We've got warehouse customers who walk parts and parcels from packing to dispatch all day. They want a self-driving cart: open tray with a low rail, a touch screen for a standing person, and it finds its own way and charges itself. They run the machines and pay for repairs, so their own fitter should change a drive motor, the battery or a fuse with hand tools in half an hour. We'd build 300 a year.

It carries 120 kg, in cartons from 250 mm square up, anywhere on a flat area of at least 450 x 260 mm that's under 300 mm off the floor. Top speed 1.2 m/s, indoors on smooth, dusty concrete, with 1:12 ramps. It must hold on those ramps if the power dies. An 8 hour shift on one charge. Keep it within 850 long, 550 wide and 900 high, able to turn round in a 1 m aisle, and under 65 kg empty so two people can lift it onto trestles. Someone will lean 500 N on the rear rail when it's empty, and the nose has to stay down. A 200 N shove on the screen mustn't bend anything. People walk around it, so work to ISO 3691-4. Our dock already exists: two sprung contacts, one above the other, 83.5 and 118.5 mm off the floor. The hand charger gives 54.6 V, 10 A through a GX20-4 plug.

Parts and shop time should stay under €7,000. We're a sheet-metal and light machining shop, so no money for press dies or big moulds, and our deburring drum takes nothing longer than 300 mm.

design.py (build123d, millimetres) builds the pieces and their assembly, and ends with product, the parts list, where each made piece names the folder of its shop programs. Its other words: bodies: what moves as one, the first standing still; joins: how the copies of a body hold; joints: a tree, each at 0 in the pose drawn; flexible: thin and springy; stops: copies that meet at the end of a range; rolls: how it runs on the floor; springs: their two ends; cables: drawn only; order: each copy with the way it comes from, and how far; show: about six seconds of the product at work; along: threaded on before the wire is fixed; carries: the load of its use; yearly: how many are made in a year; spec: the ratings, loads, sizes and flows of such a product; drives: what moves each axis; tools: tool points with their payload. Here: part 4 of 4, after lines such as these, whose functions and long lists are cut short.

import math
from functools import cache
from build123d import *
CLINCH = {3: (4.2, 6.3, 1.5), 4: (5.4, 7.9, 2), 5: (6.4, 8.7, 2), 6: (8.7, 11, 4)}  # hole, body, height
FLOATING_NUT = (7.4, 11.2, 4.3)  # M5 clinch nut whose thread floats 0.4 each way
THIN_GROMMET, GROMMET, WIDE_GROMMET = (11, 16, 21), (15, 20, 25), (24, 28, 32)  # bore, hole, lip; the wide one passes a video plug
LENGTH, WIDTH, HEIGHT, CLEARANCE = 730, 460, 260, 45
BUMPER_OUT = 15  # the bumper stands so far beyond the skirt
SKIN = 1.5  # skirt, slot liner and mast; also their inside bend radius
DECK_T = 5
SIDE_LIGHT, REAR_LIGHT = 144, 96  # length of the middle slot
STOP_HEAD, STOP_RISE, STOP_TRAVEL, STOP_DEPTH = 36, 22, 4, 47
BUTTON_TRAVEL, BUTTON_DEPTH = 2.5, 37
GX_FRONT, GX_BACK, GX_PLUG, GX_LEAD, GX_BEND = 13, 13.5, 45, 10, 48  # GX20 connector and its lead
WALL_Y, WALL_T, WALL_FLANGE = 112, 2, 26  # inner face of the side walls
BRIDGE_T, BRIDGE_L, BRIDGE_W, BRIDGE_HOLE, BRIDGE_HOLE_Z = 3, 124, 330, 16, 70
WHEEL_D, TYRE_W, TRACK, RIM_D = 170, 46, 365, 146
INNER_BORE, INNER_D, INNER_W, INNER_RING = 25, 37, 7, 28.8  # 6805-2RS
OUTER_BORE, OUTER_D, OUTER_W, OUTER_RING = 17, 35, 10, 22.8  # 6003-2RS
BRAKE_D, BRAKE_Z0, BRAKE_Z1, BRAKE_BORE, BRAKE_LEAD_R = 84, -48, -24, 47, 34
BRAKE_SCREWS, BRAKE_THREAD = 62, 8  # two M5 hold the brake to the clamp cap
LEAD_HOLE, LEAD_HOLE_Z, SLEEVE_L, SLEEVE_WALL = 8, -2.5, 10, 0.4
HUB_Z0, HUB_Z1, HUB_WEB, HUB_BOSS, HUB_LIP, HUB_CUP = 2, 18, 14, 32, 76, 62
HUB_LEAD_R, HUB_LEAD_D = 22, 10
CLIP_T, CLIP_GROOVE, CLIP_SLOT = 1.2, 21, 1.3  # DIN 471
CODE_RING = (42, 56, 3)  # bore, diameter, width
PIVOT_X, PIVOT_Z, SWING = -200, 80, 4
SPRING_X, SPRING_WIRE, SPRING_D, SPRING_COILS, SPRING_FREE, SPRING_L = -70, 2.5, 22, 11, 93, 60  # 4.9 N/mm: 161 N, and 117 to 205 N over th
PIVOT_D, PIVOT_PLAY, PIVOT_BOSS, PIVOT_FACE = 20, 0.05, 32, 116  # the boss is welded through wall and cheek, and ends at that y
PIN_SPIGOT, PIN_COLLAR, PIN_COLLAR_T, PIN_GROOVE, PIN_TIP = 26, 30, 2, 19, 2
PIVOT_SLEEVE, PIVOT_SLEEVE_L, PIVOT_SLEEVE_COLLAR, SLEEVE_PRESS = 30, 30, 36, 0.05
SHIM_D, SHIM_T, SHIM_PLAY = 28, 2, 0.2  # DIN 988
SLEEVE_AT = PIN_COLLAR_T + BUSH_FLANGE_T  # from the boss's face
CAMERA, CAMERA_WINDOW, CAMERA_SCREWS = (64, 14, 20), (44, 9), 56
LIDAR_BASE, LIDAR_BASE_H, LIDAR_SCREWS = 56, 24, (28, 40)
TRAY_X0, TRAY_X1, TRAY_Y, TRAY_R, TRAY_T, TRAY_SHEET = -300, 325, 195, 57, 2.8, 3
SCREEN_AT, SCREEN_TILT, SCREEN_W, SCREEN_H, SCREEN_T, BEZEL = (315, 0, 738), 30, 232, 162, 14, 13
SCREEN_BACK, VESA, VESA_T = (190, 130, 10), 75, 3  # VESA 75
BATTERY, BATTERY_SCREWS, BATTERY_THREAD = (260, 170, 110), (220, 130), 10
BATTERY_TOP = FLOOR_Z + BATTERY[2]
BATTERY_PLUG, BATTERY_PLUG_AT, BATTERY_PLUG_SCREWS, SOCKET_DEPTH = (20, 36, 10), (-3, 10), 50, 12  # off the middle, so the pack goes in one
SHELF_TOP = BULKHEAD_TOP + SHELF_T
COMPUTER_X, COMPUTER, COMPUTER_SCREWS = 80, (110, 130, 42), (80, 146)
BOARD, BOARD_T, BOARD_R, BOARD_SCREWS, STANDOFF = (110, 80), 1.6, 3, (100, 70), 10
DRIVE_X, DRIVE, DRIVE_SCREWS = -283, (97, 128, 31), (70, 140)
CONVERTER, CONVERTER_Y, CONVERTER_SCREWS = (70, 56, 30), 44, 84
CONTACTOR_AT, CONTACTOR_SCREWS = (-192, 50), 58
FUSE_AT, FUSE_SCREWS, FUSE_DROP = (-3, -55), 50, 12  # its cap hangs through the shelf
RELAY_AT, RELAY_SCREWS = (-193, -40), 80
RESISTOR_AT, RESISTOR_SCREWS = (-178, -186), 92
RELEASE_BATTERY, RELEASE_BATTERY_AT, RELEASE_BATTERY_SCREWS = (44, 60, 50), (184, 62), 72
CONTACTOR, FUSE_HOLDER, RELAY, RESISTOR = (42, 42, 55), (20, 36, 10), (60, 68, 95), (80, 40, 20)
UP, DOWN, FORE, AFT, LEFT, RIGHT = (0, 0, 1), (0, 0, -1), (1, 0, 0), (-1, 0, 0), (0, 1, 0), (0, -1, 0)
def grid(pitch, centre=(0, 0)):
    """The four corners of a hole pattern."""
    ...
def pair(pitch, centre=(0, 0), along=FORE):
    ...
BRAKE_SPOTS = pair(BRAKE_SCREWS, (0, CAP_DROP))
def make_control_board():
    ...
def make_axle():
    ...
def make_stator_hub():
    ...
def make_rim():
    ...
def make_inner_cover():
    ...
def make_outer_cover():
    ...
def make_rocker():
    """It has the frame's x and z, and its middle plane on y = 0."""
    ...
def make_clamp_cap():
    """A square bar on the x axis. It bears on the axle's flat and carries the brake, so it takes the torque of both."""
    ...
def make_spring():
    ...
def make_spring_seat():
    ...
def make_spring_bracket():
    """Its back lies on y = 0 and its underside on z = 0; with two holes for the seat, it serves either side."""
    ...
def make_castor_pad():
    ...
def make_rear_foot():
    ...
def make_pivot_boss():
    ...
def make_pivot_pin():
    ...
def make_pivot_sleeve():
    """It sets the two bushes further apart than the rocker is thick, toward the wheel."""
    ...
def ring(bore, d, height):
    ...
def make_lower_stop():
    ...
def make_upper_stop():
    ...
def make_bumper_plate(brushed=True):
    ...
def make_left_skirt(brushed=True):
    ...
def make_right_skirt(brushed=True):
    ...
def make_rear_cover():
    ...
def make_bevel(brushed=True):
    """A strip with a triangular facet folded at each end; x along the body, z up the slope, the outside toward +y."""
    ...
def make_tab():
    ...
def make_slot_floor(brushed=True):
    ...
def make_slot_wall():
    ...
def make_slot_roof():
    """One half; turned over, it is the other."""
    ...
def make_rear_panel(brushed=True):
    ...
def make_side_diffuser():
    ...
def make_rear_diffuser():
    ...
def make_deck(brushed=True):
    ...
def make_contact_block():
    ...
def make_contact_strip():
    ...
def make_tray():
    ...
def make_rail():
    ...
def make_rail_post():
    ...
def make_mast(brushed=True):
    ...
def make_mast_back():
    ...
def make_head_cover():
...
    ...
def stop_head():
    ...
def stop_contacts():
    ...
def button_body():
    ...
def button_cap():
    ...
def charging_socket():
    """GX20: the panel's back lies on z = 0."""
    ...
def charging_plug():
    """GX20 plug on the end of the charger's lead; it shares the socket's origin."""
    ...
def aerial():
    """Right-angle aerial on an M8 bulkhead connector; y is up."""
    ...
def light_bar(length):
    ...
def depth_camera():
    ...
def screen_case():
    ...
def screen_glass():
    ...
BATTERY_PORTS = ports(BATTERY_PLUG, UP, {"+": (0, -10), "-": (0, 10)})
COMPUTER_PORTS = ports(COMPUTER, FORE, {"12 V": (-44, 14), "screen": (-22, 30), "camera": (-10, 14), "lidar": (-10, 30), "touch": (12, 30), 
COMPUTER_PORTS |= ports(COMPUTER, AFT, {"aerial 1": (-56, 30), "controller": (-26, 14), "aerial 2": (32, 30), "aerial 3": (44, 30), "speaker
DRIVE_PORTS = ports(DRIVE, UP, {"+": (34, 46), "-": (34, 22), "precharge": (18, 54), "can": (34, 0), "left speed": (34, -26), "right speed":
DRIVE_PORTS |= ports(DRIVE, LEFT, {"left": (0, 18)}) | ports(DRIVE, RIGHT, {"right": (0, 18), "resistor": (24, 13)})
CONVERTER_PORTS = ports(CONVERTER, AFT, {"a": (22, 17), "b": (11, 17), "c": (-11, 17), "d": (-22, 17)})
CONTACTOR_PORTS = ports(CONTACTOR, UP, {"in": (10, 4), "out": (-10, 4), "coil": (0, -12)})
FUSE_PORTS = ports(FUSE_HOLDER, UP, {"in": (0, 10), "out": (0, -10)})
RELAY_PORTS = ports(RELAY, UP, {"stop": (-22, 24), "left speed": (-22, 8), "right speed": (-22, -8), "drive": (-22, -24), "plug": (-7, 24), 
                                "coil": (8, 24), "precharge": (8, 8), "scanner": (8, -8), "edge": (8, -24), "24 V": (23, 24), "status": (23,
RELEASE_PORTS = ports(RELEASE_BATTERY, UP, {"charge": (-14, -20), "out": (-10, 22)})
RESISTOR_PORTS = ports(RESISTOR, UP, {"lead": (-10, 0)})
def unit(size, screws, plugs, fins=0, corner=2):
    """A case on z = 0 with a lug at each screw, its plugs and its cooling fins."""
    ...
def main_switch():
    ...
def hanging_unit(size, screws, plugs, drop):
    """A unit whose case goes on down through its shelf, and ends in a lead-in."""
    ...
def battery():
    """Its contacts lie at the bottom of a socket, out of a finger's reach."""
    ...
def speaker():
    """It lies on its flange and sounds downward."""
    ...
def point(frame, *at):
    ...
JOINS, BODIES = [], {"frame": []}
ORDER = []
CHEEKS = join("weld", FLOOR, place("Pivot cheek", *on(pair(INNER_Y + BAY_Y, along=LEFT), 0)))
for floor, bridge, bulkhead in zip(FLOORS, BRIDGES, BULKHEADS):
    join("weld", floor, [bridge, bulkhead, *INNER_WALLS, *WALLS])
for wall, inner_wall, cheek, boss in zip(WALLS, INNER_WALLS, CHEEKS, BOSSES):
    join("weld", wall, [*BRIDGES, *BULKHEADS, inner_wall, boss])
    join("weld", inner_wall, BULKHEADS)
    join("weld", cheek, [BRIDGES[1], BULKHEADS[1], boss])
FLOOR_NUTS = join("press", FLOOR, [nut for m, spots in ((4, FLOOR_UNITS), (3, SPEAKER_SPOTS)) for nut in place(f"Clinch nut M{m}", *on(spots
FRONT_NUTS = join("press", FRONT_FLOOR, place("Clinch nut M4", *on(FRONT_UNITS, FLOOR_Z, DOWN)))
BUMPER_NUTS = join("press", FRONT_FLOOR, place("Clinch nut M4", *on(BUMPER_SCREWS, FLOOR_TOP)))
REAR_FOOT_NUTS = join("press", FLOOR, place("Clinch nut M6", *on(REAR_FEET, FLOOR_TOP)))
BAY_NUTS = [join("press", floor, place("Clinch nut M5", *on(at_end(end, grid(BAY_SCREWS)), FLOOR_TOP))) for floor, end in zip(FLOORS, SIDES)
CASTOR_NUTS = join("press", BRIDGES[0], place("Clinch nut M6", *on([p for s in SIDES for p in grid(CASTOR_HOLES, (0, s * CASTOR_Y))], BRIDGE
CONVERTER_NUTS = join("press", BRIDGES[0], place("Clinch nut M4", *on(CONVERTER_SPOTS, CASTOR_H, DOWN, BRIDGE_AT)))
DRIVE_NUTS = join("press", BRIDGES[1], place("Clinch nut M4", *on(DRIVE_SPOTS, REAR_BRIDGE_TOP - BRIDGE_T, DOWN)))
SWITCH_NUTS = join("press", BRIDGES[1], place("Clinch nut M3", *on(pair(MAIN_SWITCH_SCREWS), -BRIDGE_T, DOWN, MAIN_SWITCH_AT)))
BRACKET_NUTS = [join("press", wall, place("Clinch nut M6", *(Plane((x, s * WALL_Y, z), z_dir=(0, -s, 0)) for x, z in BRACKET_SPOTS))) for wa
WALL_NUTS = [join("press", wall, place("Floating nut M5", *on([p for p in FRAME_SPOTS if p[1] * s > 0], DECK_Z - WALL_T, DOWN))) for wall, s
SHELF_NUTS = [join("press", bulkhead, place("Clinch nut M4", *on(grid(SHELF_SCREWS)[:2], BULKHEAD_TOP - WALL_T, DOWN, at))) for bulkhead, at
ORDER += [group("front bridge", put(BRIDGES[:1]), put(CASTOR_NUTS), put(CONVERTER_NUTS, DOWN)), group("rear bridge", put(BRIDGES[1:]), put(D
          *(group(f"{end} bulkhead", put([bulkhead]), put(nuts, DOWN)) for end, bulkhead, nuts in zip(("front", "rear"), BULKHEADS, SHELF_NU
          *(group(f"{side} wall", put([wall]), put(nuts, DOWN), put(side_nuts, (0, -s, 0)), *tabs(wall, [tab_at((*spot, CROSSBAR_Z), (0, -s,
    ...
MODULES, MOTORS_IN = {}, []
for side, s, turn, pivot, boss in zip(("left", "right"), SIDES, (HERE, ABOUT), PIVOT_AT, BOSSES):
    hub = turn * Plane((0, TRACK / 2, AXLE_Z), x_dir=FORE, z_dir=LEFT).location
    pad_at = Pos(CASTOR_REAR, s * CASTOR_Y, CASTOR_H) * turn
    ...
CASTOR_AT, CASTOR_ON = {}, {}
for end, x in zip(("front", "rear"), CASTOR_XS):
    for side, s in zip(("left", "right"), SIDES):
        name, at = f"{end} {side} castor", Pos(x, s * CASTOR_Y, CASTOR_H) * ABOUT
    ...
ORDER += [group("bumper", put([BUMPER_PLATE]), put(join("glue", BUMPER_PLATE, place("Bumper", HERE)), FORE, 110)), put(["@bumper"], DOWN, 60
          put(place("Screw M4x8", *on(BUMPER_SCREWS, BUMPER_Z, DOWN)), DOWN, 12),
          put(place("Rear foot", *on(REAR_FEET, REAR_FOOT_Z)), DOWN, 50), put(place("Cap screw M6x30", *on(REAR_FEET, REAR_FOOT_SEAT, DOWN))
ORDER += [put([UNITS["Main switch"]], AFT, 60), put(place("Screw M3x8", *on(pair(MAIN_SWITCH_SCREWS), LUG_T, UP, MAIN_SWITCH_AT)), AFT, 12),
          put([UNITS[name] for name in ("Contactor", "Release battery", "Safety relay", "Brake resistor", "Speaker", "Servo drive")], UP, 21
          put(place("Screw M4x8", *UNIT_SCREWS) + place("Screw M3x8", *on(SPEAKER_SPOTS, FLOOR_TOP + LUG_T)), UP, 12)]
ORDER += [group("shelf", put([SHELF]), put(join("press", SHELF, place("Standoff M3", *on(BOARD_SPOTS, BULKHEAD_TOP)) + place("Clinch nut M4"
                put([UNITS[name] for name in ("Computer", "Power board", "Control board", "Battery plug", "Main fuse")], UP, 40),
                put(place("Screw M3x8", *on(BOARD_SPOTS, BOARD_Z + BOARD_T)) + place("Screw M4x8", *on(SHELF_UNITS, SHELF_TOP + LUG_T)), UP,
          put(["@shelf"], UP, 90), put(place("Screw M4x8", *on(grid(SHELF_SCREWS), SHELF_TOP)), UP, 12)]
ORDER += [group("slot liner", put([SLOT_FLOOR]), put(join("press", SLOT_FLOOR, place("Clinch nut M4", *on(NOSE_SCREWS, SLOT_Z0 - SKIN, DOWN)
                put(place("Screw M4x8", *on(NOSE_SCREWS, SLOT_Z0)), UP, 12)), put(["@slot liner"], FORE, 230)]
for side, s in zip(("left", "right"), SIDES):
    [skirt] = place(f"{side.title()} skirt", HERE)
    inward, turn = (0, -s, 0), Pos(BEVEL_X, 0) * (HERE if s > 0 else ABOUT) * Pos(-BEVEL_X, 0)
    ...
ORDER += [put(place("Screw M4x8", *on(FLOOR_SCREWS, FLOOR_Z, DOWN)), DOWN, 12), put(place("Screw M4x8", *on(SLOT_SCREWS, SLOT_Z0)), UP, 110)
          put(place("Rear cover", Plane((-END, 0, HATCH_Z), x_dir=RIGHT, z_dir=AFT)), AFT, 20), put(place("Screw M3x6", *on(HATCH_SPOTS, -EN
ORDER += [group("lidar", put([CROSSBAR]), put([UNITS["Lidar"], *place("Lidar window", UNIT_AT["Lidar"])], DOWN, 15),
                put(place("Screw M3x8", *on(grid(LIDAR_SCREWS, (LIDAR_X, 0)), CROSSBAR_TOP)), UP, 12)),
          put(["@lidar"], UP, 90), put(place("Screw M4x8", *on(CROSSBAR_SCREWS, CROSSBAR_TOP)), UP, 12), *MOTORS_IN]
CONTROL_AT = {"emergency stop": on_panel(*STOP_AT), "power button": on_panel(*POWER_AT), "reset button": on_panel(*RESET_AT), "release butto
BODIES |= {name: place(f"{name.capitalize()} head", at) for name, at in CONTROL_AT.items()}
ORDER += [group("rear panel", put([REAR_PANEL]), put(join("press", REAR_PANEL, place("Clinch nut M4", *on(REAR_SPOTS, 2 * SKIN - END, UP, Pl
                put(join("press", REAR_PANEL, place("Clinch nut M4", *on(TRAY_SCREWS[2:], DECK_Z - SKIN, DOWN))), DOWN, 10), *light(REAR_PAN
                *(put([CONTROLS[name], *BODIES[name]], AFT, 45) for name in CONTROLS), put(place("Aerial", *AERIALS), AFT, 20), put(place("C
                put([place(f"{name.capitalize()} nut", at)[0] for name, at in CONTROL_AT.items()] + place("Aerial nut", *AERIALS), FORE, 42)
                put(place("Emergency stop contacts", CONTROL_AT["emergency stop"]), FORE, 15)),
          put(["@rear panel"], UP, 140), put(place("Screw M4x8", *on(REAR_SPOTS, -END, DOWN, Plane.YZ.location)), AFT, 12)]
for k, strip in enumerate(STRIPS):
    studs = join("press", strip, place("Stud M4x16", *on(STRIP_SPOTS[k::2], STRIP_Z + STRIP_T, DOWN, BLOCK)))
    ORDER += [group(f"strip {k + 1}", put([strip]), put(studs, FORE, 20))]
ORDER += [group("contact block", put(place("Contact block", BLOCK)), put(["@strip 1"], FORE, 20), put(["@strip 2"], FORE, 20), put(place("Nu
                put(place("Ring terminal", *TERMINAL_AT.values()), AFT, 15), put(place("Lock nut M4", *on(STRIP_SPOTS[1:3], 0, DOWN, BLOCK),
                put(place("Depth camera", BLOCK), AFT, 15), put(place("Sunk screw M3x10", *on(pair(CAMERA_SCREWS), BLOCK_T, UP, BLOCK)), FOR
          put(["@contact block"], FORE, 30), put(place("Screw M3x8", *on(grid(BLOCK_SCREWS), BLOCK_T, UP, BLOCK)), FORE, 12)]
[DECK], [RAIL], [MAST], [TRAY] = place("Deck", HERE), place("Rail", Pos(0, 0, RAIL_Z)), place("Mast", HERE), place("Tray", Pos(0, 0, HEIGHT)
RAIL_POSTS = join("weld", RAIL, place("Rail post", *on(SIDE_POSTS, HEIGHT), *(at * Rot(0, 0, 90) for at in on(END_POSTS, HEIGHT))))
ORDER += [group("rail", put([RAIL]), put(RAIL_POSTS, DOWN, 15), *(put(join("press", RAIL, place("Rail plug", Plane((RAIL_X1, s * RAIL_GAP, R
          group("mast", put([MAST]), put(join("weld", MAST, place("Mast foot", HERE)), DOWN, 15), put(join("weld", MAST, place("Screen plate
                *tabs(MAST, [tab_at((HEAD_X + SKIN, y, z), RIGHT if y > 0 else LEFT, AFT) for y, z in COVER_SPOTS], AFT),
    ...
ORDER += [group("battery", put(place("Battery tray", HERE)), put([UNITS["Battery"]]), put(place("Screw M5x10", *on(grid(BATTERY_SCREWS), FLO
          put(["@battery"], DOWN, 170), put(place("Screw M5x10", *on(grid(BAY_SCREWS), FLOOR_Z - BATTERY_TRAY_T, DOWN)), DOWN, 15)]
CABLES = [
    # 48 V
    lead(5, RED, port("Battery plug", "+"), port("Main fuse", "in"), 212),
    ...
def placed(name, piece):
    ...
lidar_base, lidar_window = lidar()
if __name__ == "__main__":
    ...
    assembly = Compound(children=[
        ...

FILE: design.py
        *placed("Control board", make_control_board()),  # Control board
        *placed("Axle", make_axle()),  # Axle
        *placed("Stator hub", make_stator_hub()),  # Stator hub
        *placed("Rim", make_rim()),  # Rim
        *placed("Inner cover", make_inner_cover()),  # Inner cover
        *placed("Outer cover", make_outer_cover()),  # Outer cover
        *placed("Pivot boss", make_pivot_boss()),  # Pivot boss
        *placed("Rocker", make_rocker()),  # Rocker
        *placed("Clamp cap", make_clamp_cap()),  # Clamp cap
        *placed("Pivot pin", make_pivot_pin()),  # Pivot pin
        *placed("Pivot sleeve", make_pivot_sleeve()),  # Pivot sleeve
        *placed("Castor pad", make_castor_pad()),  # Castor pad
        *placed("Rear foot", make_rear_foot()),  # Rear foot
        *placed("Spring", make_spring()),  # Spring
        *placed("Spring seat", make_spring_seat()),  # Spring seat
        *placed("Spring bracket", make_spring_bracket()),  # Spring bracket
        *placed("Lower stop", make_lower_stop()),  # Lower stop
        *placed("Upper stop", make_upper_stop()),  # Upper stop
        *placed("Bumper plate", make_bumper_plate()),  # Bumper plate
        *placed("Left skirt", make_left_skirt()),  # Left skirt
        *placed("Right skirt", make_right_skirt()),  # Right skirt
        *placed("Bevel", make_bevel()),  # Bevel
        *placed("Slot roof", make_slot_roof()),  # Slot roof
        *placed("Rear panel", make_rear_panel()),  # Rear panel
        *placed("Rear cover", make_rear_cover()),  # Rear cover
        *placed("Mast", make_mast()),  # Mast
        *placed("Mast back", make_mast_back()),  # Mast back
        *placed("Head cover", make_head_cover()),  # Head cover
        *placed("Slot floor", make_slot_floor()),  # Slot floor
        *placed("Slot wall", make_slot_wall()),  # Slot wall
        *placed("Tab", make_tab()),  # Tab
        *placed("Screen plate", make_screen_plate()),  # Screen plate
        *placed("Mast foot", make_mast_foot()),  # Mast foot
        *placed("Rail", make_rail()),  # Rail
        *placed("Rail post", make_rail_post()),  # Rail post
        *placed("Side diffuser", make_side_diffuser()),  # Side diffuser
        *placed("Rear diffuser", make_rear_diffuser()),  # Rear diffuser
        *placed("Deck", make_deck()),  # Deck
        *placed("Contact block", make_contact_block()),  # Contact block
        *placed("Contact strip", make_contact_strip()),  # Contact strip
        *placed("Tray", make_tray()),  # Tray
        *placed("Mast boot", make_mast_boot()),  # Mast boot
        *placed("Screw M3x6", button_screw(3, 6)),  # Screw M3x6
        *placed("Screw M3x8", button_screw(3, 8)),  # Screw M3x8
        *placed("Screw M4x8", button_screw(4, 8)),  # Screw M4x8
        *placed("Screw M4x12", button_screw(4, 12)),  # Screw M4x12
        *placed("Screw M5x10", button_screw(5, 10)),  # Screw M5x10
        *placed("Screw M5x20", button_screw(5, 20)),  # Screw M5x20
        *placed("Screw M6x10", button_screw(6, 10)),  # Screw M6x10
        *placed("Sunk screw M3x10", sunk_screw(3, 10)),  # Sunk screw M3x10
        *placed("Sunk screw M4x10", sunk_screw(4, 10)),  # Sunk screw M4x10
        *placed("Sunk screw M5x12", sunk_screw(5, 12)),  # Sunk screw M5x12
        *placed("Sunk screw M5x16", sunk_screw(5, 16)),  # Sunk screw M5x16
        *placed("Sunk screw M6x20", sunk_screw(6, 20)),  # Sunk screw M6x20
        *placed("Cap screw M6x30", headed_screw(6, 30, 10, 6)),  # Cap screw M6x30
        *placed("Lock nut M3", lock_nut(3, 5.5, 2.4, 4)),  # Lock nut M3
        *placed("Lock nut M4", lock_nut(4, 7, 3.2, 5)),  # Lock nut M4
        *placed("Nut M4", hex_nut(4, 7, 3.2)),  # Nut M4
        *placed("Shim ring", ring(PIVOT_D, SHIM_D, SHIM_T)),  # Shim ring
        *placed("Clinch nut M3", clinch_nut(3)),  # Clinch nut M3
        *placed("Clinch nut M4", clinch_nut(4)),  # Clinch nut M4
        *placed("Clinch nut M5", clinch_nut(5)),  # Clinch nut M5
        *placed("Clinch nut M6", clinch_nut(6)),  # Clinch nut M6
        *placed("Floating nut M5", clinch_nut(5, FLOATING_NUT)),  # Floating nut M5
        *placed("Standoff M3", ring(3, CLINCH[3][0], STANDOFF)),  # Standoff M3
        *placed("Stud M4x16", lathed((0, 0), (4, 0), (4, 15.5), (3.1, 16), (0, 16))),  # Stud M4x16
        *placed("Bearing inner ring", race(OUTER_BORE, OUTER_RING, OUTER_W)),  # Bearing inner ring
        *placed("Bearing outer ring", race(OUTER_RING + 0.5, OUTER_D, OUTER_W)),  # Bearing outer ring
        *placed("Thin bearing inner ring", race(INNER_BORE, INNER_RING, INNER_W)),  # Thin bearing inner ring
        *placed("Thin bearing outer ring", race(INNER_RING + 0.5, INNER_D, INNER_W)),  # Thin bearing outer ring
        *placed("Weld stud", weld_stud()),  # Weld stud
        *placed("Key", parallel_key()),  # Key
        *placed("Circlip", circlip(CLIP_GROOVE)),  # Circlip
        *placed("Pivot circlip", circlip(PIN_GROOVE)),  # Pivot circlip
        *placed("Shaft seal", shaft_seal()),  # Shaft seal
        *placed("Pivot bush", flanged_bush()),  # Pivot bush
        *placed("Stator", stator_stack()),  # Stator
        *placed("Windings", windings()),  # Windings
        *placed("Hall board", hall_board()),  # Hall board
        *placed("Magnet ring", magnet_ring()),  # Magnet ring
        *placed("Encoder board", encoder_board()),  # Encoder board
        *placed("Code ring", race(*CODE_RING)),  # Code ring
        *placed("Brake", brake()),  # Brake
        *placed("Brake disc", brake_disc()),  # Brake disc
        *placed("Tyre", tyre()),  # Tyre
        *placed("Castor plate", castor_plate()),  # Castor plate
        *placed("Castor fork", castor_fork()),  # Castor fork
        *placed("Castor wheel", castor_wheel()),  # Castor wheel
        *placed("Bumper", bumper_profile()),  # Bumper
        *placed("Battery", battery()),  # Battery
        *placed("Contactor", unit(CONTACTOR, pair(CONTACTOR_SCREWS, along=LEFT), CONTACTOR_PORTS, corner=18)),  # Contactor
        *placed("Battery plug", hanging_unit(BATTERY_PLUG, pair(BATTERY_PLUG_SCREWS, along=LEFT), BATTERY_PORTS, SHELF_TOP - BATTERY_TOP + SOCKET_DEPTH)),  # Battery plug
        *placed("Main fuse", hanging_unit(FUSE_HOLDER, pair(FUSE_SCREWS, along=LEFT), FUSE_PORTS, FUSE_DROP)),  # Main fuse
        *placed("Release battery", unit(RELEASE_BATTERY, pair(RELEASE_BATTERY_SCREWS, along=LEFT), RELEASE_PORTS)),  # Release battery
        *placed("Main switch", main_switch()),  # Main switch
        *placed("Safety relay", unit(RELAY, pair(RELAY_SCREWS, along=LEFT), RELAY_PORTS)),  # Safety relay
        *placed("Brake resistor", unit(RESISTOR, pair(RESISTOR_SCREWS), RESISTOR_PORTS)),  # Brake resistor
        *placed("Speaker", speaker()),  # Speaker
        *placed("Servo drive", unit(DRIVE, grid(DRIVE_SCREWS), DRIVE_PORTS)),  # Servo drive
        *placed("Converter 24 V", unit(CONVERTER, pair(CONVERTER_SCREWS), CONVERTER_PORTS, fins=7)),  # Converter 24 V
        *placed("Converter 12 V", unit(CONVERTER, pair(CONVERTER_SCREWS), CONVERTER_PORTS, fins=7)),  # Converter 12 V
        *placed("Computer", unit(COMPUTER, grid(COMPUTER_SCREWS), COMPUTER_PORTS, fins=14)),  # Computer
        *placed("Lidar", lidar_base),  # Lidar
        *placed("Lidar window", lidar_window),  # Lidar window
        *placed("Depth camera", depth_camera()),  # Depth camera
        *placed("Screen", screen_case()),  # Screen
        *placed("Screen glass", screen_glass()),  # Screen glass
        *placed("Side light bar", light_bar(SIDE_LIGHT)),  # Side light bar
        *placed("Rear light bar", light_bar(REAR_LIGHT)),  # Rear light bar
        *placed("Emergency stop", stop_body()),  # Emergency stop
        *placed("Emergency stop head", stop_head()),  # Emergency stop head
        *placed("Emergency stop nut", hex_nut(22, 27, 6, -SKIN - 6)),  # Emergency stop nut
        *placed("Emergency stop contacts", stop_contacts()),  # Emergency stop contacts
        *placed("Power button", button_body()),  # Power button
        *placed("Power button head", button_cap()),  # Power button head
        *placed("Power button nut", hex_nut(19, 22, 3, -SKIN - 3)),  # Power button nut
        *placed("Reset button", button_body()),  # Reset button
        *placed("Reset button head", button_cap()),  # Reset button head
        *placed("Reset button nut", hex_nut(19, 22, 3, -SKIN - 3)),  # Reset button nut
        *placed("Release button", button_body()),  # Release button
        *placed("Release button head", button_cap()),  # Release button head
        *placed("Release button nut", hex_nut(19, 22, 3, -SKIN - 3)),  # Release button nut
        *placed("Charging socket", charging_socket()),  # Charging socket
        *placed("Charging socket nut", hex_nut(20, 23, 2, SKIN)),  # Charging socket nut
        *placed("Charging plug", charging_plug()),  # Charging plug
        *placed("Aerial", aerial()),  # Aerial
        *placed("Aerial nut", hex_nut(8, 11, 2, -SKIN - 2)),  # Aerial nut
        *placed("Ring terminal", ring_terminal()),  # Ring terminal
        *placed("Lead sleeve", ring(LEAD_HOLE - 2 * SLEEVE_WALL, LEAD_HOLE, SLEEVE_L)),  # Lead sleeve
        *placed("Hub sleeve", ring(HUB_LEAD_D - 2 * SLEEVE_WALL, HUB_LEAD_D, HUB_WEB - HUB_Z0)),  # Hub sleeve
        *placed("Rail plug", rail_plug()),  # Rail plug
        *placed("Axle grommet", axle_grommet()),  # Axle grommet
        *placed("Motor plug", motor_plug()),  # Motor plug
        *placed("Grommet", push_grommet(WIDE_GROMMET, SKIN)),  # Grommet
        *placed("Frame grommet", push_grommet(GROMMET, BRIDGE_T)),  # Frame grommet
        *placed("Wall grommet", push_grommet(GROMMET, WALL_T)),  # Wall grommet
        *placed("Bulkhead grommet", push_grommet(THIN_GROMMET, WALL_T)),  # Bulkhead grommet
        *placed("Deck grommet", push_grommet(WIDE_GROMMET, DECK_T)),  # Deck grommet
    ])


STEEL, SHEET, ALUMINIUM = "mild steel S235", "steel DC01", "aluminium 6061-T6"
WHITE, FRAME_GREY, SLOT_GREY, OPAL = "white paint", "dark grey paint", "#9a9aa0 paint", "#d8ffe6 plastic"
MOTOR = "frameless outer-rotor torque motor 133 x 26, bore 70, 48 V 350 W, 8 N m, 20 N m peak, with Hall sensors and thermistor"
ENCODER = "magnetic incremental encoder board, 4096 counts, 5 V"
BRAKE = "spring-applied twin-disc brake for hub motors 84 x 24, bore 24, 16 N m, 24 V 12 W"
CASTOR = "swivel castor, top plate 77 x 67, 65 x 25 polyurethane, 80 kg"
LIDAR = "safety laser scanner, 270 degrees, 25 m, fields to 4 m, Ethernet, two protective-field outputs, field-select inputs, 24 V 4 W"
SCREEN = "touch screen 9.7 inch, 12 V 8 W, VESA 75"
STOP = "emergency stop button 22 mm, low 36 mm head, twist release, 2 NC"
POWER_BUTTON, RESET_BUTTON = "stainless push button switch 19 mm, latching, 5 A", "stainless push button switch 19 mm, momentary, 5 A"
RELEASE_BUTTON = "stainless push button switch 19 mm, momentary, two poles, 5 A"
GX_SOCKET = "charging socket GX20-4, 10 A"
AERIAL = "right-angle aerial with M8 bulkhead connector, Wi-Fi and 4G"
PAYLOAD, TOP_SPEED = 120, 1200  # kg, mm a second
RUN = 800


def made(folder, material, finish):
    return {"folder": folder, "material": material, "finish": finish}


def bought(name, material, finish, grams, *threads):
    return {"bought": name, "material": material, "finish": finish, "grams": grams} | ({"threads": list(threads)} if threads else {})


def thread(male, d, pitch, z0, z1, at=(0, 0)):
    return {"male": male, "d": d, "pitch": pitch, "from": [*at, z0], "to": [*at, z1]}


def joint(name, kind, parent, at, axis, **more):
    return {"name": name, "type": kind, "on": parent, "moves": more.pop("moves", name), "at": at, "axis": list(axis)} | more


product = {
    "name": "Warehouse delivery robot, 120 kg",
    "yearly": 300,
    "pieces": {
        "Floor plate": made("floor_plate", STEEL, FRAME_GREY),
        "Front floor": made("front_floor", STEEL, FRAME_GREY),
        "Left wall": made("left_wall", STEEL, FRAME_GREY),
        "Right wall": made("right_wall", STEEL, FRAME_GREY),
        "Left inner wall": made("left_inner_wall", STEEL, FRAME_GREY),
        "Right inner wall": made("right_inner_wall", STEEL, FRAME_GREY),
        "Pivot cheek": made("pivot_cheek", STEEL, FRAME_GREY),
        "Bulkhead": made("bulkhead", STEEL, FRAME_GREY),
        "Castor bridge": made("castor_bridge", STEEL, FRAME_GREY),
        "Rear bridge": made("rear_bridge", STEEL, FRAME_GREY),
        "Crossbar": made("crossbar", STEEL, "zinc steel"),
        "Mast plate": made("mast_plate", ALUMINIUM, "aluminium"),
        "Shelf": made("shelf", "aluminium 5052-H32", "aluminium"),
        "Battery tray": made("battery_tray", STEEL, "zinc steel"),
        "Power board": made("power_board", "FR4", "green"),
        "Control board": made("control_board", "FR4", "green"),
        "Axle": made("axle", "steel C45", "blackened steel"),
        "Stator hub": made("stator_hub", ALUMINIUM, "aluminium"),
        "Rim": made("rim", ALUMINIUM, "aluminium"),
        "Inner cover": made("inner_cover", ALUMINIUM, "aluminium"),

        "Outer cover": made("outer_cover", ALUMINIUM, "aluminium"),
        "Pivot boss": made("pivot_boss", STEEL, FRAME_GREY),
        "Rocker": made("rocker", ALUMINIUM, "aluminium"),
        "Clamp cap": made("clamp_cap", STEEL, "zinc steel"),
        "Pivot pin": made("pivot_pin", "steel C45", "chrome"),
        "Pivot sleeve": made("pivot_sleeve", STEEL, "zinc steel"),
        "Castor pad": made("castor_pad", STEEL, "zinc steel"),
        "Rear foot": made("rear_foot", STEEL, "zinc steel"),
        "Spring": made("spring", "spring steel", "blackened spring steel"),
        "Spring seat": made("spring_seat", "acetal (POM)", "black plastic"),
        "Spring bracket": made("spring_bracket", STEEL, "zinc steel"),
        "Lower stop": made("lower_stop", "rubber NBR", "black rubber"),
        "Upper stop": made("upper_stop", "rubber NBR", "black rubber"),
        "Bumper plate": made("bumper_plate", STEEL, "black paint"),
        "Left skirt": made("left_skirt", SHEET, WHITE),
        "Right skirt": made("right_skirt", SHEET, WHITE),
        "Bevel": made("bevel", SHEET, WHITE),
        "Slot roof": made("slot_roof", SHEET, WHITE),
        "Rear panel": made("rear_panel", SHEET, WHITE),
        "Rear cover": made("rear_cover", SHEET, WHITE),
        "Mast": made("mast", SHEET, WHITE),
        "Mast back": made("mast_back", SHEET, WHITE),
        "Head cover": made("head_cover", SHEET, WHITE),
        "Slot floor": made("slot_floor", SHEET, SLOT_GREY),
        "Slot wall": made("slot_wall", SHEET, SLOT_GREY),
        "Tab": made("tab", STEEL, WHITE),
        "Screen plate": made("screen_plate", STEEL, WHITE),
        "Mast foot": made("mast_foot", STEEL, WHITE),
        "Rail": made("rail", STEEL, WHITE),
        "Rail post": made("rail_post", STEEL, WHITE),
        "Side diffuser": made("side_diffuser", "acrylic", OPAL),
        "Rear diffuser": made("rear_diffuser", "acrylic", OPAL),
        "Deck": made("deck", ALUMINIUM, WHITE),
        "Contact block": made("contact_block", "PC V0", "black plastic"),
        "Contact strip": made("contact_strip", "copper", "nickel"),
        "Tray": made("tray", "ABS", "white plastic"),
        "Mast boot": made("mast_boot", "rubber EPDM", "black rubber"),
        "Screw M3x6": {"bought": "ISO7380 M3x6", "finish": "zinc steel"},
        "Screw M3x8": {"bought": "ISO7380 M3x8", "finish": "zinc steel"},
        "Screw M4x8": {"bought": "ISO7380 M4x8", "finish": "zinc steel"},
        "Screw M4x12": {"bought": "ISO7380 M4x12", "finish": "zinc steel"},
        "Screw M5x10": {"bought": "ISO7380 M5x10", "finish": "zinc steel"},
        "Screw M5x20": {"bought": "ISO7380 M5x20", "finish": "zinc steel"},
        "Screw M6x10": {"bought": "ISO7380 M6x10", "finish": "zinc steel"},
        "Sunk screw M3x10": {"bought": "ISO10642 M3x10", "finish": "zinc steel"},
        "Sunk screw M4x10": {"bought": "ISO10642 M4x10", "finish": "zinc steel"},
        "Sunk screw M5x12": {"bought": "ISO10642 M5x12", "finish": "zinc steel"},
        "Sunk screw M5x16": {"bought": "ISO10642 M5x16", "finish": "zinc steel"},
        "Sunk screw M6x20": {"bought": "ISO10642 M6x20", "finish": "zinc steel"},
        "Cap screw M6x30": {"bought": "ISO4762 M6x30"},
        "Lock nut M3": {"bought": "ISO10511 M3"},
        "Lock nut M4": {"bought": "ISO10511 M4"},
        "Nut M4": {"bought": "ISO4032 M4"},
        "Shim ring": bought("shim ring 20 x 28 x 2, steel, DIN 988", "spring steel", "bright steel", 4.7),
        "Clinch nut M3": {"bought": "CLINCH M3"},
        "Clinch nut M4": {"bought": "CLINCH M4"},
        "Clinch nut M5": {"bought": "CLINCH M5"},
        "Clinch nut M6": {"bought": "CLINCH M6"},
        "Floating nut M5": bought("floating self-clinching nut M5 for a 7.4 hole, steel, zinc plated", STEEL, "zinc steel", 2.5, thread(False, 5, 0.8, -0.9, FLOATING_NUT[2])),
        "Standoff M3": {"bought": "STANDOFF M3x10"},
        "Stud M4x16": {"bought": "STUD M4x16"},
        "Bearing inner ring": {"bought": "BEARING 6003"},
        "Bearing outer ring": {"bought": "BEARING 6003"},
        "Thin bearing inner ring": {"bought": "BEARING 6805"},
        "Thin bearing outer ring": {"bought": "BEARING 6805"},
        "Weld stud": bought("weld stud M3 x 10, ISO 13918 PT, steel 4.8, copper plated", STEEL, "copper plated steel", 0.5, thread(True, 3, 0.5, 2, 10)),
        "Key": bought("parallel key DIN6885 A 6 x 6 x 14, steel C45", "steel C45", "bright steel", 3.6),
        "Circlip": bought("shaft circlip DIN 471 22 x 1.2, groove 21 x 1.3", "spring steel", "blackened spring steel", 1.5),
        "Pivot circlip": bought("shaft circlip DIN 471 20 x 1.2, groove 19 x 1.3", "spring steel", "blackened spring steel", 1.3),
        "Shaft seal": bought("rotary shaft seal 25 x 32 x 4, type A, nbr", "rubber", "black rubber", 3),
        "Pivot bush": bought("flanged composite bush 20 x 23 x 11.5, flange 30", "mild steel strip with sintered bronze and PTFE lining", "tin-plated steel", 12),
        "Stator": bought(MOTOR, "laminated silicon steel", "steel", 830),
        "Windings": bought(MOTOR, "copper, potted", "copper", 560),
        "Hall board": bought(MOTOR, "glass-epoxy board", "green", 3),
        "Magnet ring": bought(MOTOR, "steel ring with neodymium magnets", "nickel", 420),
        "Encoder board": bought(ENCODER, "glass-epoxy board", "green", 3),
        "Code ring": bought("magnetic code ring 56 x 42 x 3, 64 poles", "bonded ferrite", "black ferrite", 12),
        "Brake": bought(BRAKE, "steel, with a potted coil", "zinc steel", 620, *(thread(False, 5, 0.8, BRAKE_Z0, BRAKE_Z0 + BRAKE_THREAD, p) for p in BRAKE_SPOTS)),
        "Brake disc": bought(BRAKE, "steel with friction linings", "dark grey", 45),
        "Tyre": bought("solid tyre 170 x 46 for a 146 rim, 70 Shore A", "rubber", "black rubber", 300),
        "Castor plate": bought(CASTOR, "zinc steel", "zinc steel", 150),
        "Castor fork": bought(CASTOR, "zinc steel", "zinc steel", 180),
        "Castor wheel": bought(CASTOR, "rubber", "grey", 70),
        "Bumper": bought("pressure-sensitive safety edge 18 x 11 for 2 mm sheet, EPDM, 8k2 end resistor, made to length", "rubber", "black rubber", 120),
        "Battery": bought("lithium battery pack 48 V 25 Ah with protection board and thermistor, 40 A, in a case with handle and two-pole blind-mate connector", "aluminium", "blue plastic", 8400,
                          *(thread(False, 5, 0.8, 0, BATTERY_THREAD, p) for p in grid(BATTERY_SCREWS))),
        "Battery plug": bought("blind-mate battery connector, two poles, 60 V DC 60 A, floating 2 mm in its flange", "pa6", "black plastic", 40),
        "Release battery": bought("NiMH back-up battery 24 V 0.8 Ah with 2 A fuse and step-up trickle charger for 24 V DC", "ABS", "black plastic", 290),
        "Contactor": bought("DC contactor 50 A with mirror contact, coil 24 V with suppressor", "pa6", "black plastic", 190),
        "Main fuse": bought("panel fuse holder with 40 A 58 V fuse", "pa6", "black plastic", 35),
        "Main switch": bought("panel circuit breaker with rocker, 30 A, 80 V DC", "pa6", "black plastic", 65),
        "Safety relay": bought("configurable safety controller 24 V, sixteen inputs, 8k2 edge input, two safe speed inputs with ramp monitoring, eight outputs, two of them potential-free contacts for 60 V DC", "pa6", "yellow plastic", 380),
        "Brake resistor": bought("brake resistor 10 ohm 100 W, aluminium case", "aluminium", "aluminium", 130),
        "Speaker": bought("speaker 52 x 52, 8 ohm 5 W", "zinc steel", "zinc steel", 106),
        "Servo drive": bought("two-channel servo drive 48 V, 2 x 15 A, 30 A peak, 24 V logic, CAN, quick stop, safe torque off, encoder outputs, brake outputs with a release input, and chopper", "aluminium", "black paint", 450),
        "Converter 24 V": bought("DC-DC converter 48 V to 24 V 5 A", "aluminium", "aluminium", 220),
        "Converter 12 V": bought("DC-DC converter 48 V to 12 V 8 A", "aluminium", "aluminium", 220),
        "Computer": bought("fanless computer 12 V 25 W with Wi-Fi, 4G and a 12 V outlet", "aluminium", "dark grey paint", 850),
        "Lidar": bought(LIDAR, "aluminium", "black paint", 150, *(thread(False, 3, 0.5, 0, -7, p) for p in grid(LIDAR_SCREWS))),
        "Lidar window": bought(LIDAR, "PC", "black plastic", 25),
        "Depth camera": bought("depth camera 64 x 14 x 20, USB 5 V 2 W", "aluminium", "black plastic", 40, *(thread(False, 3, 0.5, 0, -8, p) for p in pair(CAMERA_SCREWS))),
        "Screen": bought(SCREEN, "aluminium", "black paint", 900, *(thread(False, 4, 0.7, -SCREEN_T - SCREEN_BACK[2], 7 - SCREEN_T - SCREEN_BACK[2], p) for p in grid((VESA, VESA)))),
        "Screen glass": bought(SCREEN, "glass", "#5a5a5e plastic", 150),
        "Side light bar": bought("LED light bar 240 x 16, RGB, 24 V 3 W", "aluminium", "aluminium", 35),
        "Rear light bar": bought("LED light bar 192 x 16, RGB, 24 V 2 W", "aluminium", "aluminium", 28),
        "Emergency stop": bought(STOP, "pa6", "black plastic", 14, thread(True, 22, 1.5, -13, -0.5)),
        "Emergency stop head": bought(STOP, "pa6", "red plastic", 9),
        "Emergency stop nut": bought(STOP, "pa6", "grey plastic", 4, thread(False, 22, 1.5, -SKIN - 6, -SKIN)),
        "Emergency stop contacts": bought(STOP, "pa6", "grey plastic", 28),
        "Power button": bought(POWER_BUTTON, "stainless steel 304", "stainless steel", 22, thread(True, 19, 1, 0, -16)),
        "Power button head": bought(POWER_BUTTON, "stainless steel 304", "stainless steel", 3.6),
        "Power button nut": bought(POWER_BUTTON, "nickel brass", "nickel", 4.2, thread(False, 19, 1, -SKIN, -SKIN - 3)),
        "Reset button": bought(RESET_BUTTON, "stainless steel 304", "stainless steel", 22, thread(True, 19, 1, 0, -16)),
        "Reset button head": bought(RESET_BUTTON, "stainless steel 304", "stainless steel", 3.6),
        "Reset button nut": bought(RESET_BUTTON, "nickel brass", "nickel", 4.2, thread(False, 19, 1, -SKIN, -SKIN - 3)),
        "Release button": bought(RELEASE_BUTTON, "stainless steel 304", "stainless steel", 22, thread(True, 19, 1, 0, -16)),
        "Release button head": bought(RELEASE_BUTTON, "stainless steel 304", "stainless steel", 3.6),
        "Release button nut": bought(RELEASE_BUTTON, "nickel brass", "nickel", 4.2, thread(False, 19, 1, -SKIN, -SKIN - 3)),
        "Charging socket": bought(GX_SOCKET, "zinc alloy, nickel plated", "nickel", 19, thread(True, 20, 1, 0, GX_FRONT)),
        "Charging socket nut": bought(GX_SOCKET, "brass, nickel plated", "nickel", 2.4, thread(False, 20, 1, SKIN, SKIN + 2)),
        "Charging plug": bought("charging plug GX20-4 with its lead, 10 A", "zinc alloy, nickel plated", "black plastic", 50, thread(False, 20, 1, 4.5, GX_FRONT)),
        "Aerial": bought(AERIAL, "TPE", "white plastic", 18, thread(True, 8, 0.75, 0, -10)),
        "Aerial nut": bought(AERIAL, "brass, nickel plated", "nickel", 1, thread(False, 8, 0.75, -SKIN, -SKIN - 2)),
        "Ring terminal": bought("insulated ring terminal M4 for 4 mm2", "copper, tinned", "tin", 1.7),
        "Lead sleeve": bought("insulating sleeve 8 x 7.2, cut to length", "silicone", "white rubber", 0.1),
        "Hub sleeve": bought("insulating sleeve 10 x 9.2, cut to length", "silicone", "white rubber", 0.2),
        "Rail plug": bought("ribbed end plug for tube dia. 15 x 1.5", "rubber", "black rubber", 1.3),
        "Axle grommet": bought("push-in cable sleeve for a 9 mm bore and a 7 mm cable", "rubber", "black rubber", 0.5),
        "Motor plug": bought("keyed in-line motor connector, 3 x 30 A and 10 signals, IP67, moulded on", "TPE", "black rubber", 16),
        "Grommet": bought("push-in cable grommet, bore 24, for a 28 mm hole in 1.5 mm sheet", "rubber", "black rubber", 1.9) | {"flexible": True},
        "Frame grommet": bought("push-in cable grommet, bore 15, for a 20 mm hole in 3 mm plate", "rubber", "black rubber", 2.1) | {"flexible": True},
        "Wall grommet": bought("push-in cable grommet, bore 15, for a 20 mm hole in 2 mm sheet", "rubber", "black rubber", 1.7) | {"flexible": True},
        "Bulkhead grommet": bought("push-in cable grommet, bore 11, for a 16 mm hole in 2 mm sheet", "rubber", "black rubber", 1.3) | {"flexible": True},
        "Deck grommet": bought("push-in cable grommet, bore 24, for a 28 mm hole in 5 mm plate", "rubber", "black rubber", 2.6) | {"flexible": True},
    },
    "bodies": BODIES,
    "joins": JOINS,
    "joints": [
        *(joint(f"{side} suspension", "hinge", "frame", point(m["pivot"], 0, 0, SLEEVE_AT + PIVOT_SLEEVE_L / 2), RIGHT, moves=f"{side} rocker", range=[-SWING, SWING], holds_by="load") for side, m in MODULES.items()),
        *(joint(f"{side} wheel", "hinge", f"{side} rocker", point(m["hub"], 0, 0, 0), LEFT) for side, m in MODULES.items()),
        *(joint(name, "hinge", CASTOR_ON[name], point(at, 0, 0, 0), UP) for name, at in CASTOR_AT.items()),
        *(joint(f"{name} wheel", "hinge", name, point(at, *CASTOR_HUB_AT.origin), LEFT) for name, at in CASTOR_AT.items()),
        *(joint(name, "slide", "frame", point(at, 0, 0, 0), FORE, range=[0, STOP_TRAVEL if name == "emergency stop" else BUTTON_TRAVEL]) for name, at in CONTROL_AT.items()),
    ],
    "stops": [{"joint": f"{side} suspension", "at": at, "between": pair_} for side, m in MODULES.items() for at, pair_ in ((SWING, [m["rocker"], m["upper"]]), (-SWING, [m["rocker"], m["lower"]]))],
    "springs": [{"copy": m["spring"], "from": [f"{side} rocker", point(m["spring at"], 0, 0, 0)], "to": ["frame", point(m["spring at"], 0, 0, SPRING_L)]} for side, m in MODULES.items()],
    "drives": [{"joint": f"{side} wheel", "by": [m["Stator"], m["Magnet ring"]], "rated": 8, "peak": 20, "speed": round(math.degrees(2 * TOP_SPEED / WHEEL_D)), "brake": True} for side, m in MODULES.items()],
    "tools": [{"on": TRAY, "at": [0, 0, HEIGHT + TRAY_T], "payload_kg": PAYLOAD}],
    "rolls": {"along": list(FORE), "wheels": [[f"{side} wheel", m["Tyre"]] for side, m in MODULES.items()] + [[f"{name} wheel", BODIES[f"{name} wheel"][0]] for name in CASTOR_AT]},
    "carries": [{"on": [TRAY], "newtons": round(PAYLOAD * 9.81)}],
    # Rail 48 V, 30 A: battery, its plug, 40 A fuse, main switch (a 30 A breaker), power board, contactor, servo drive. The drive's two channels (15 A, 30 A peak)
    #   reach each motor's windings, Hall sensors, thermistor, encoder and brake through one hybrid cable, and its chopper the brake resistor.
    # Rail 48 V switched, 7.5 A 58 V fuse: a soft-starting transistor on the power board, whose gate the power button works, feeds both converters.
    # Charging, 54.6 V, 10 A, 15 A 58 V fuse: the rear socket and the two strips each come in through an ideal diode, so the battery never makes them live.
    # Rail 24 V, 5 A, from its converter: control board with the three light bars; the release battery's step-up charger; safety relay, and through its
    #   terminals the lidar, the contactor's coil, the drive's logic and both brakes (0.5 A each to lift, a quarter of that power to hold).
    # Rail 12 V, 8 A, from its converter: computer and screen. The computer feeds the camera and touch panel (USB) and the speaker.
    # Brakes: they close whenever power fails. They give 376 N against the 175 N that 179 kg pull on a 10 % slope; the tyres pass 350 N of it, or at least 290 N
    #   with a crate at the tray's front. From 1.2 m/s that is a stop in 0.45 m on the level, 0.9 m down 1:12 and 1.1 m down 10 %.
    # Brake release, 24 V, 1 A: while the release button is held, one pole puts the release battery on the drive's release input, which feeds both coils
    #   through diodes, whatever the main battery, the stop button or the edge do. The other pole trips the safety relay, so it can't drive meanwhile.
    # Stop circuit: the safety relay reads the emergency stop's two channels, the safety edge, the lidar's two field outputs, the release button, a loop
    #   through the charging plug's spare pins, and each wheel's speed twice: encoder and Hall signals are looped through the drive.
    #   On a trip it gives the drive a wired quick stop and watches the ramp, 1.2 m/s2. At a standstill, or within 0.2 s of a wheel leaving the ramp,
    #   it takes away the drive's torque, the brakes' supply and the contactor. It also trips above 1.32 m/s ahead and 0.33 m/s astern.
    # Fields: by the measured speed the relay selects 2.5 m (to 1.32 m/s), 1.0 m (to 0.66) or 0.5 m (to 0.33). The worst stops, laden down 10 % with
    #   a dead drive and 0.1 s of response, are 2.2, 0.8 and 0.33 m. The docking field leaves out the dock's width; the relay selects it only while
    #   the control board asks for it and both wheels run under 0.05 m/s, and the safety edge then guards the front.
    # Restart: by itself 2 s after the field is clear; after any other trip by the reset button. The relay first precharges the drive for a second
    #   through the power board, then closes the contactor, whose mirror contact it watches.
    #   Its two potential-free contacts switch the power board's 48 V precharge coil and the control board's 3.3 V input, each to that board's ground.
    "cables": CABLES,
    "order": ORDER,
    "show": [
        {"light": True, "move": {"roll": -RUN / 2}, "seconds": 1.5},
        {"move": {name: 180 for name in CASTOR_AT}, "seconds": 1},
        {"move": {"roll": RUN / 2}, "seconds": 2.5},
        {"move": {"emergency stop": STOP_TRAVEL}, "seconds": 0.5},
        {"move": {"emergency stop": 0}, "seconds": 0.5},
    ],
    "spec": {"size": [None, WIDTH + 2 * BUMPER_OUT, None], "grams": 59000, "volts": 48, "watts": 110, "run_hours": 8},
}
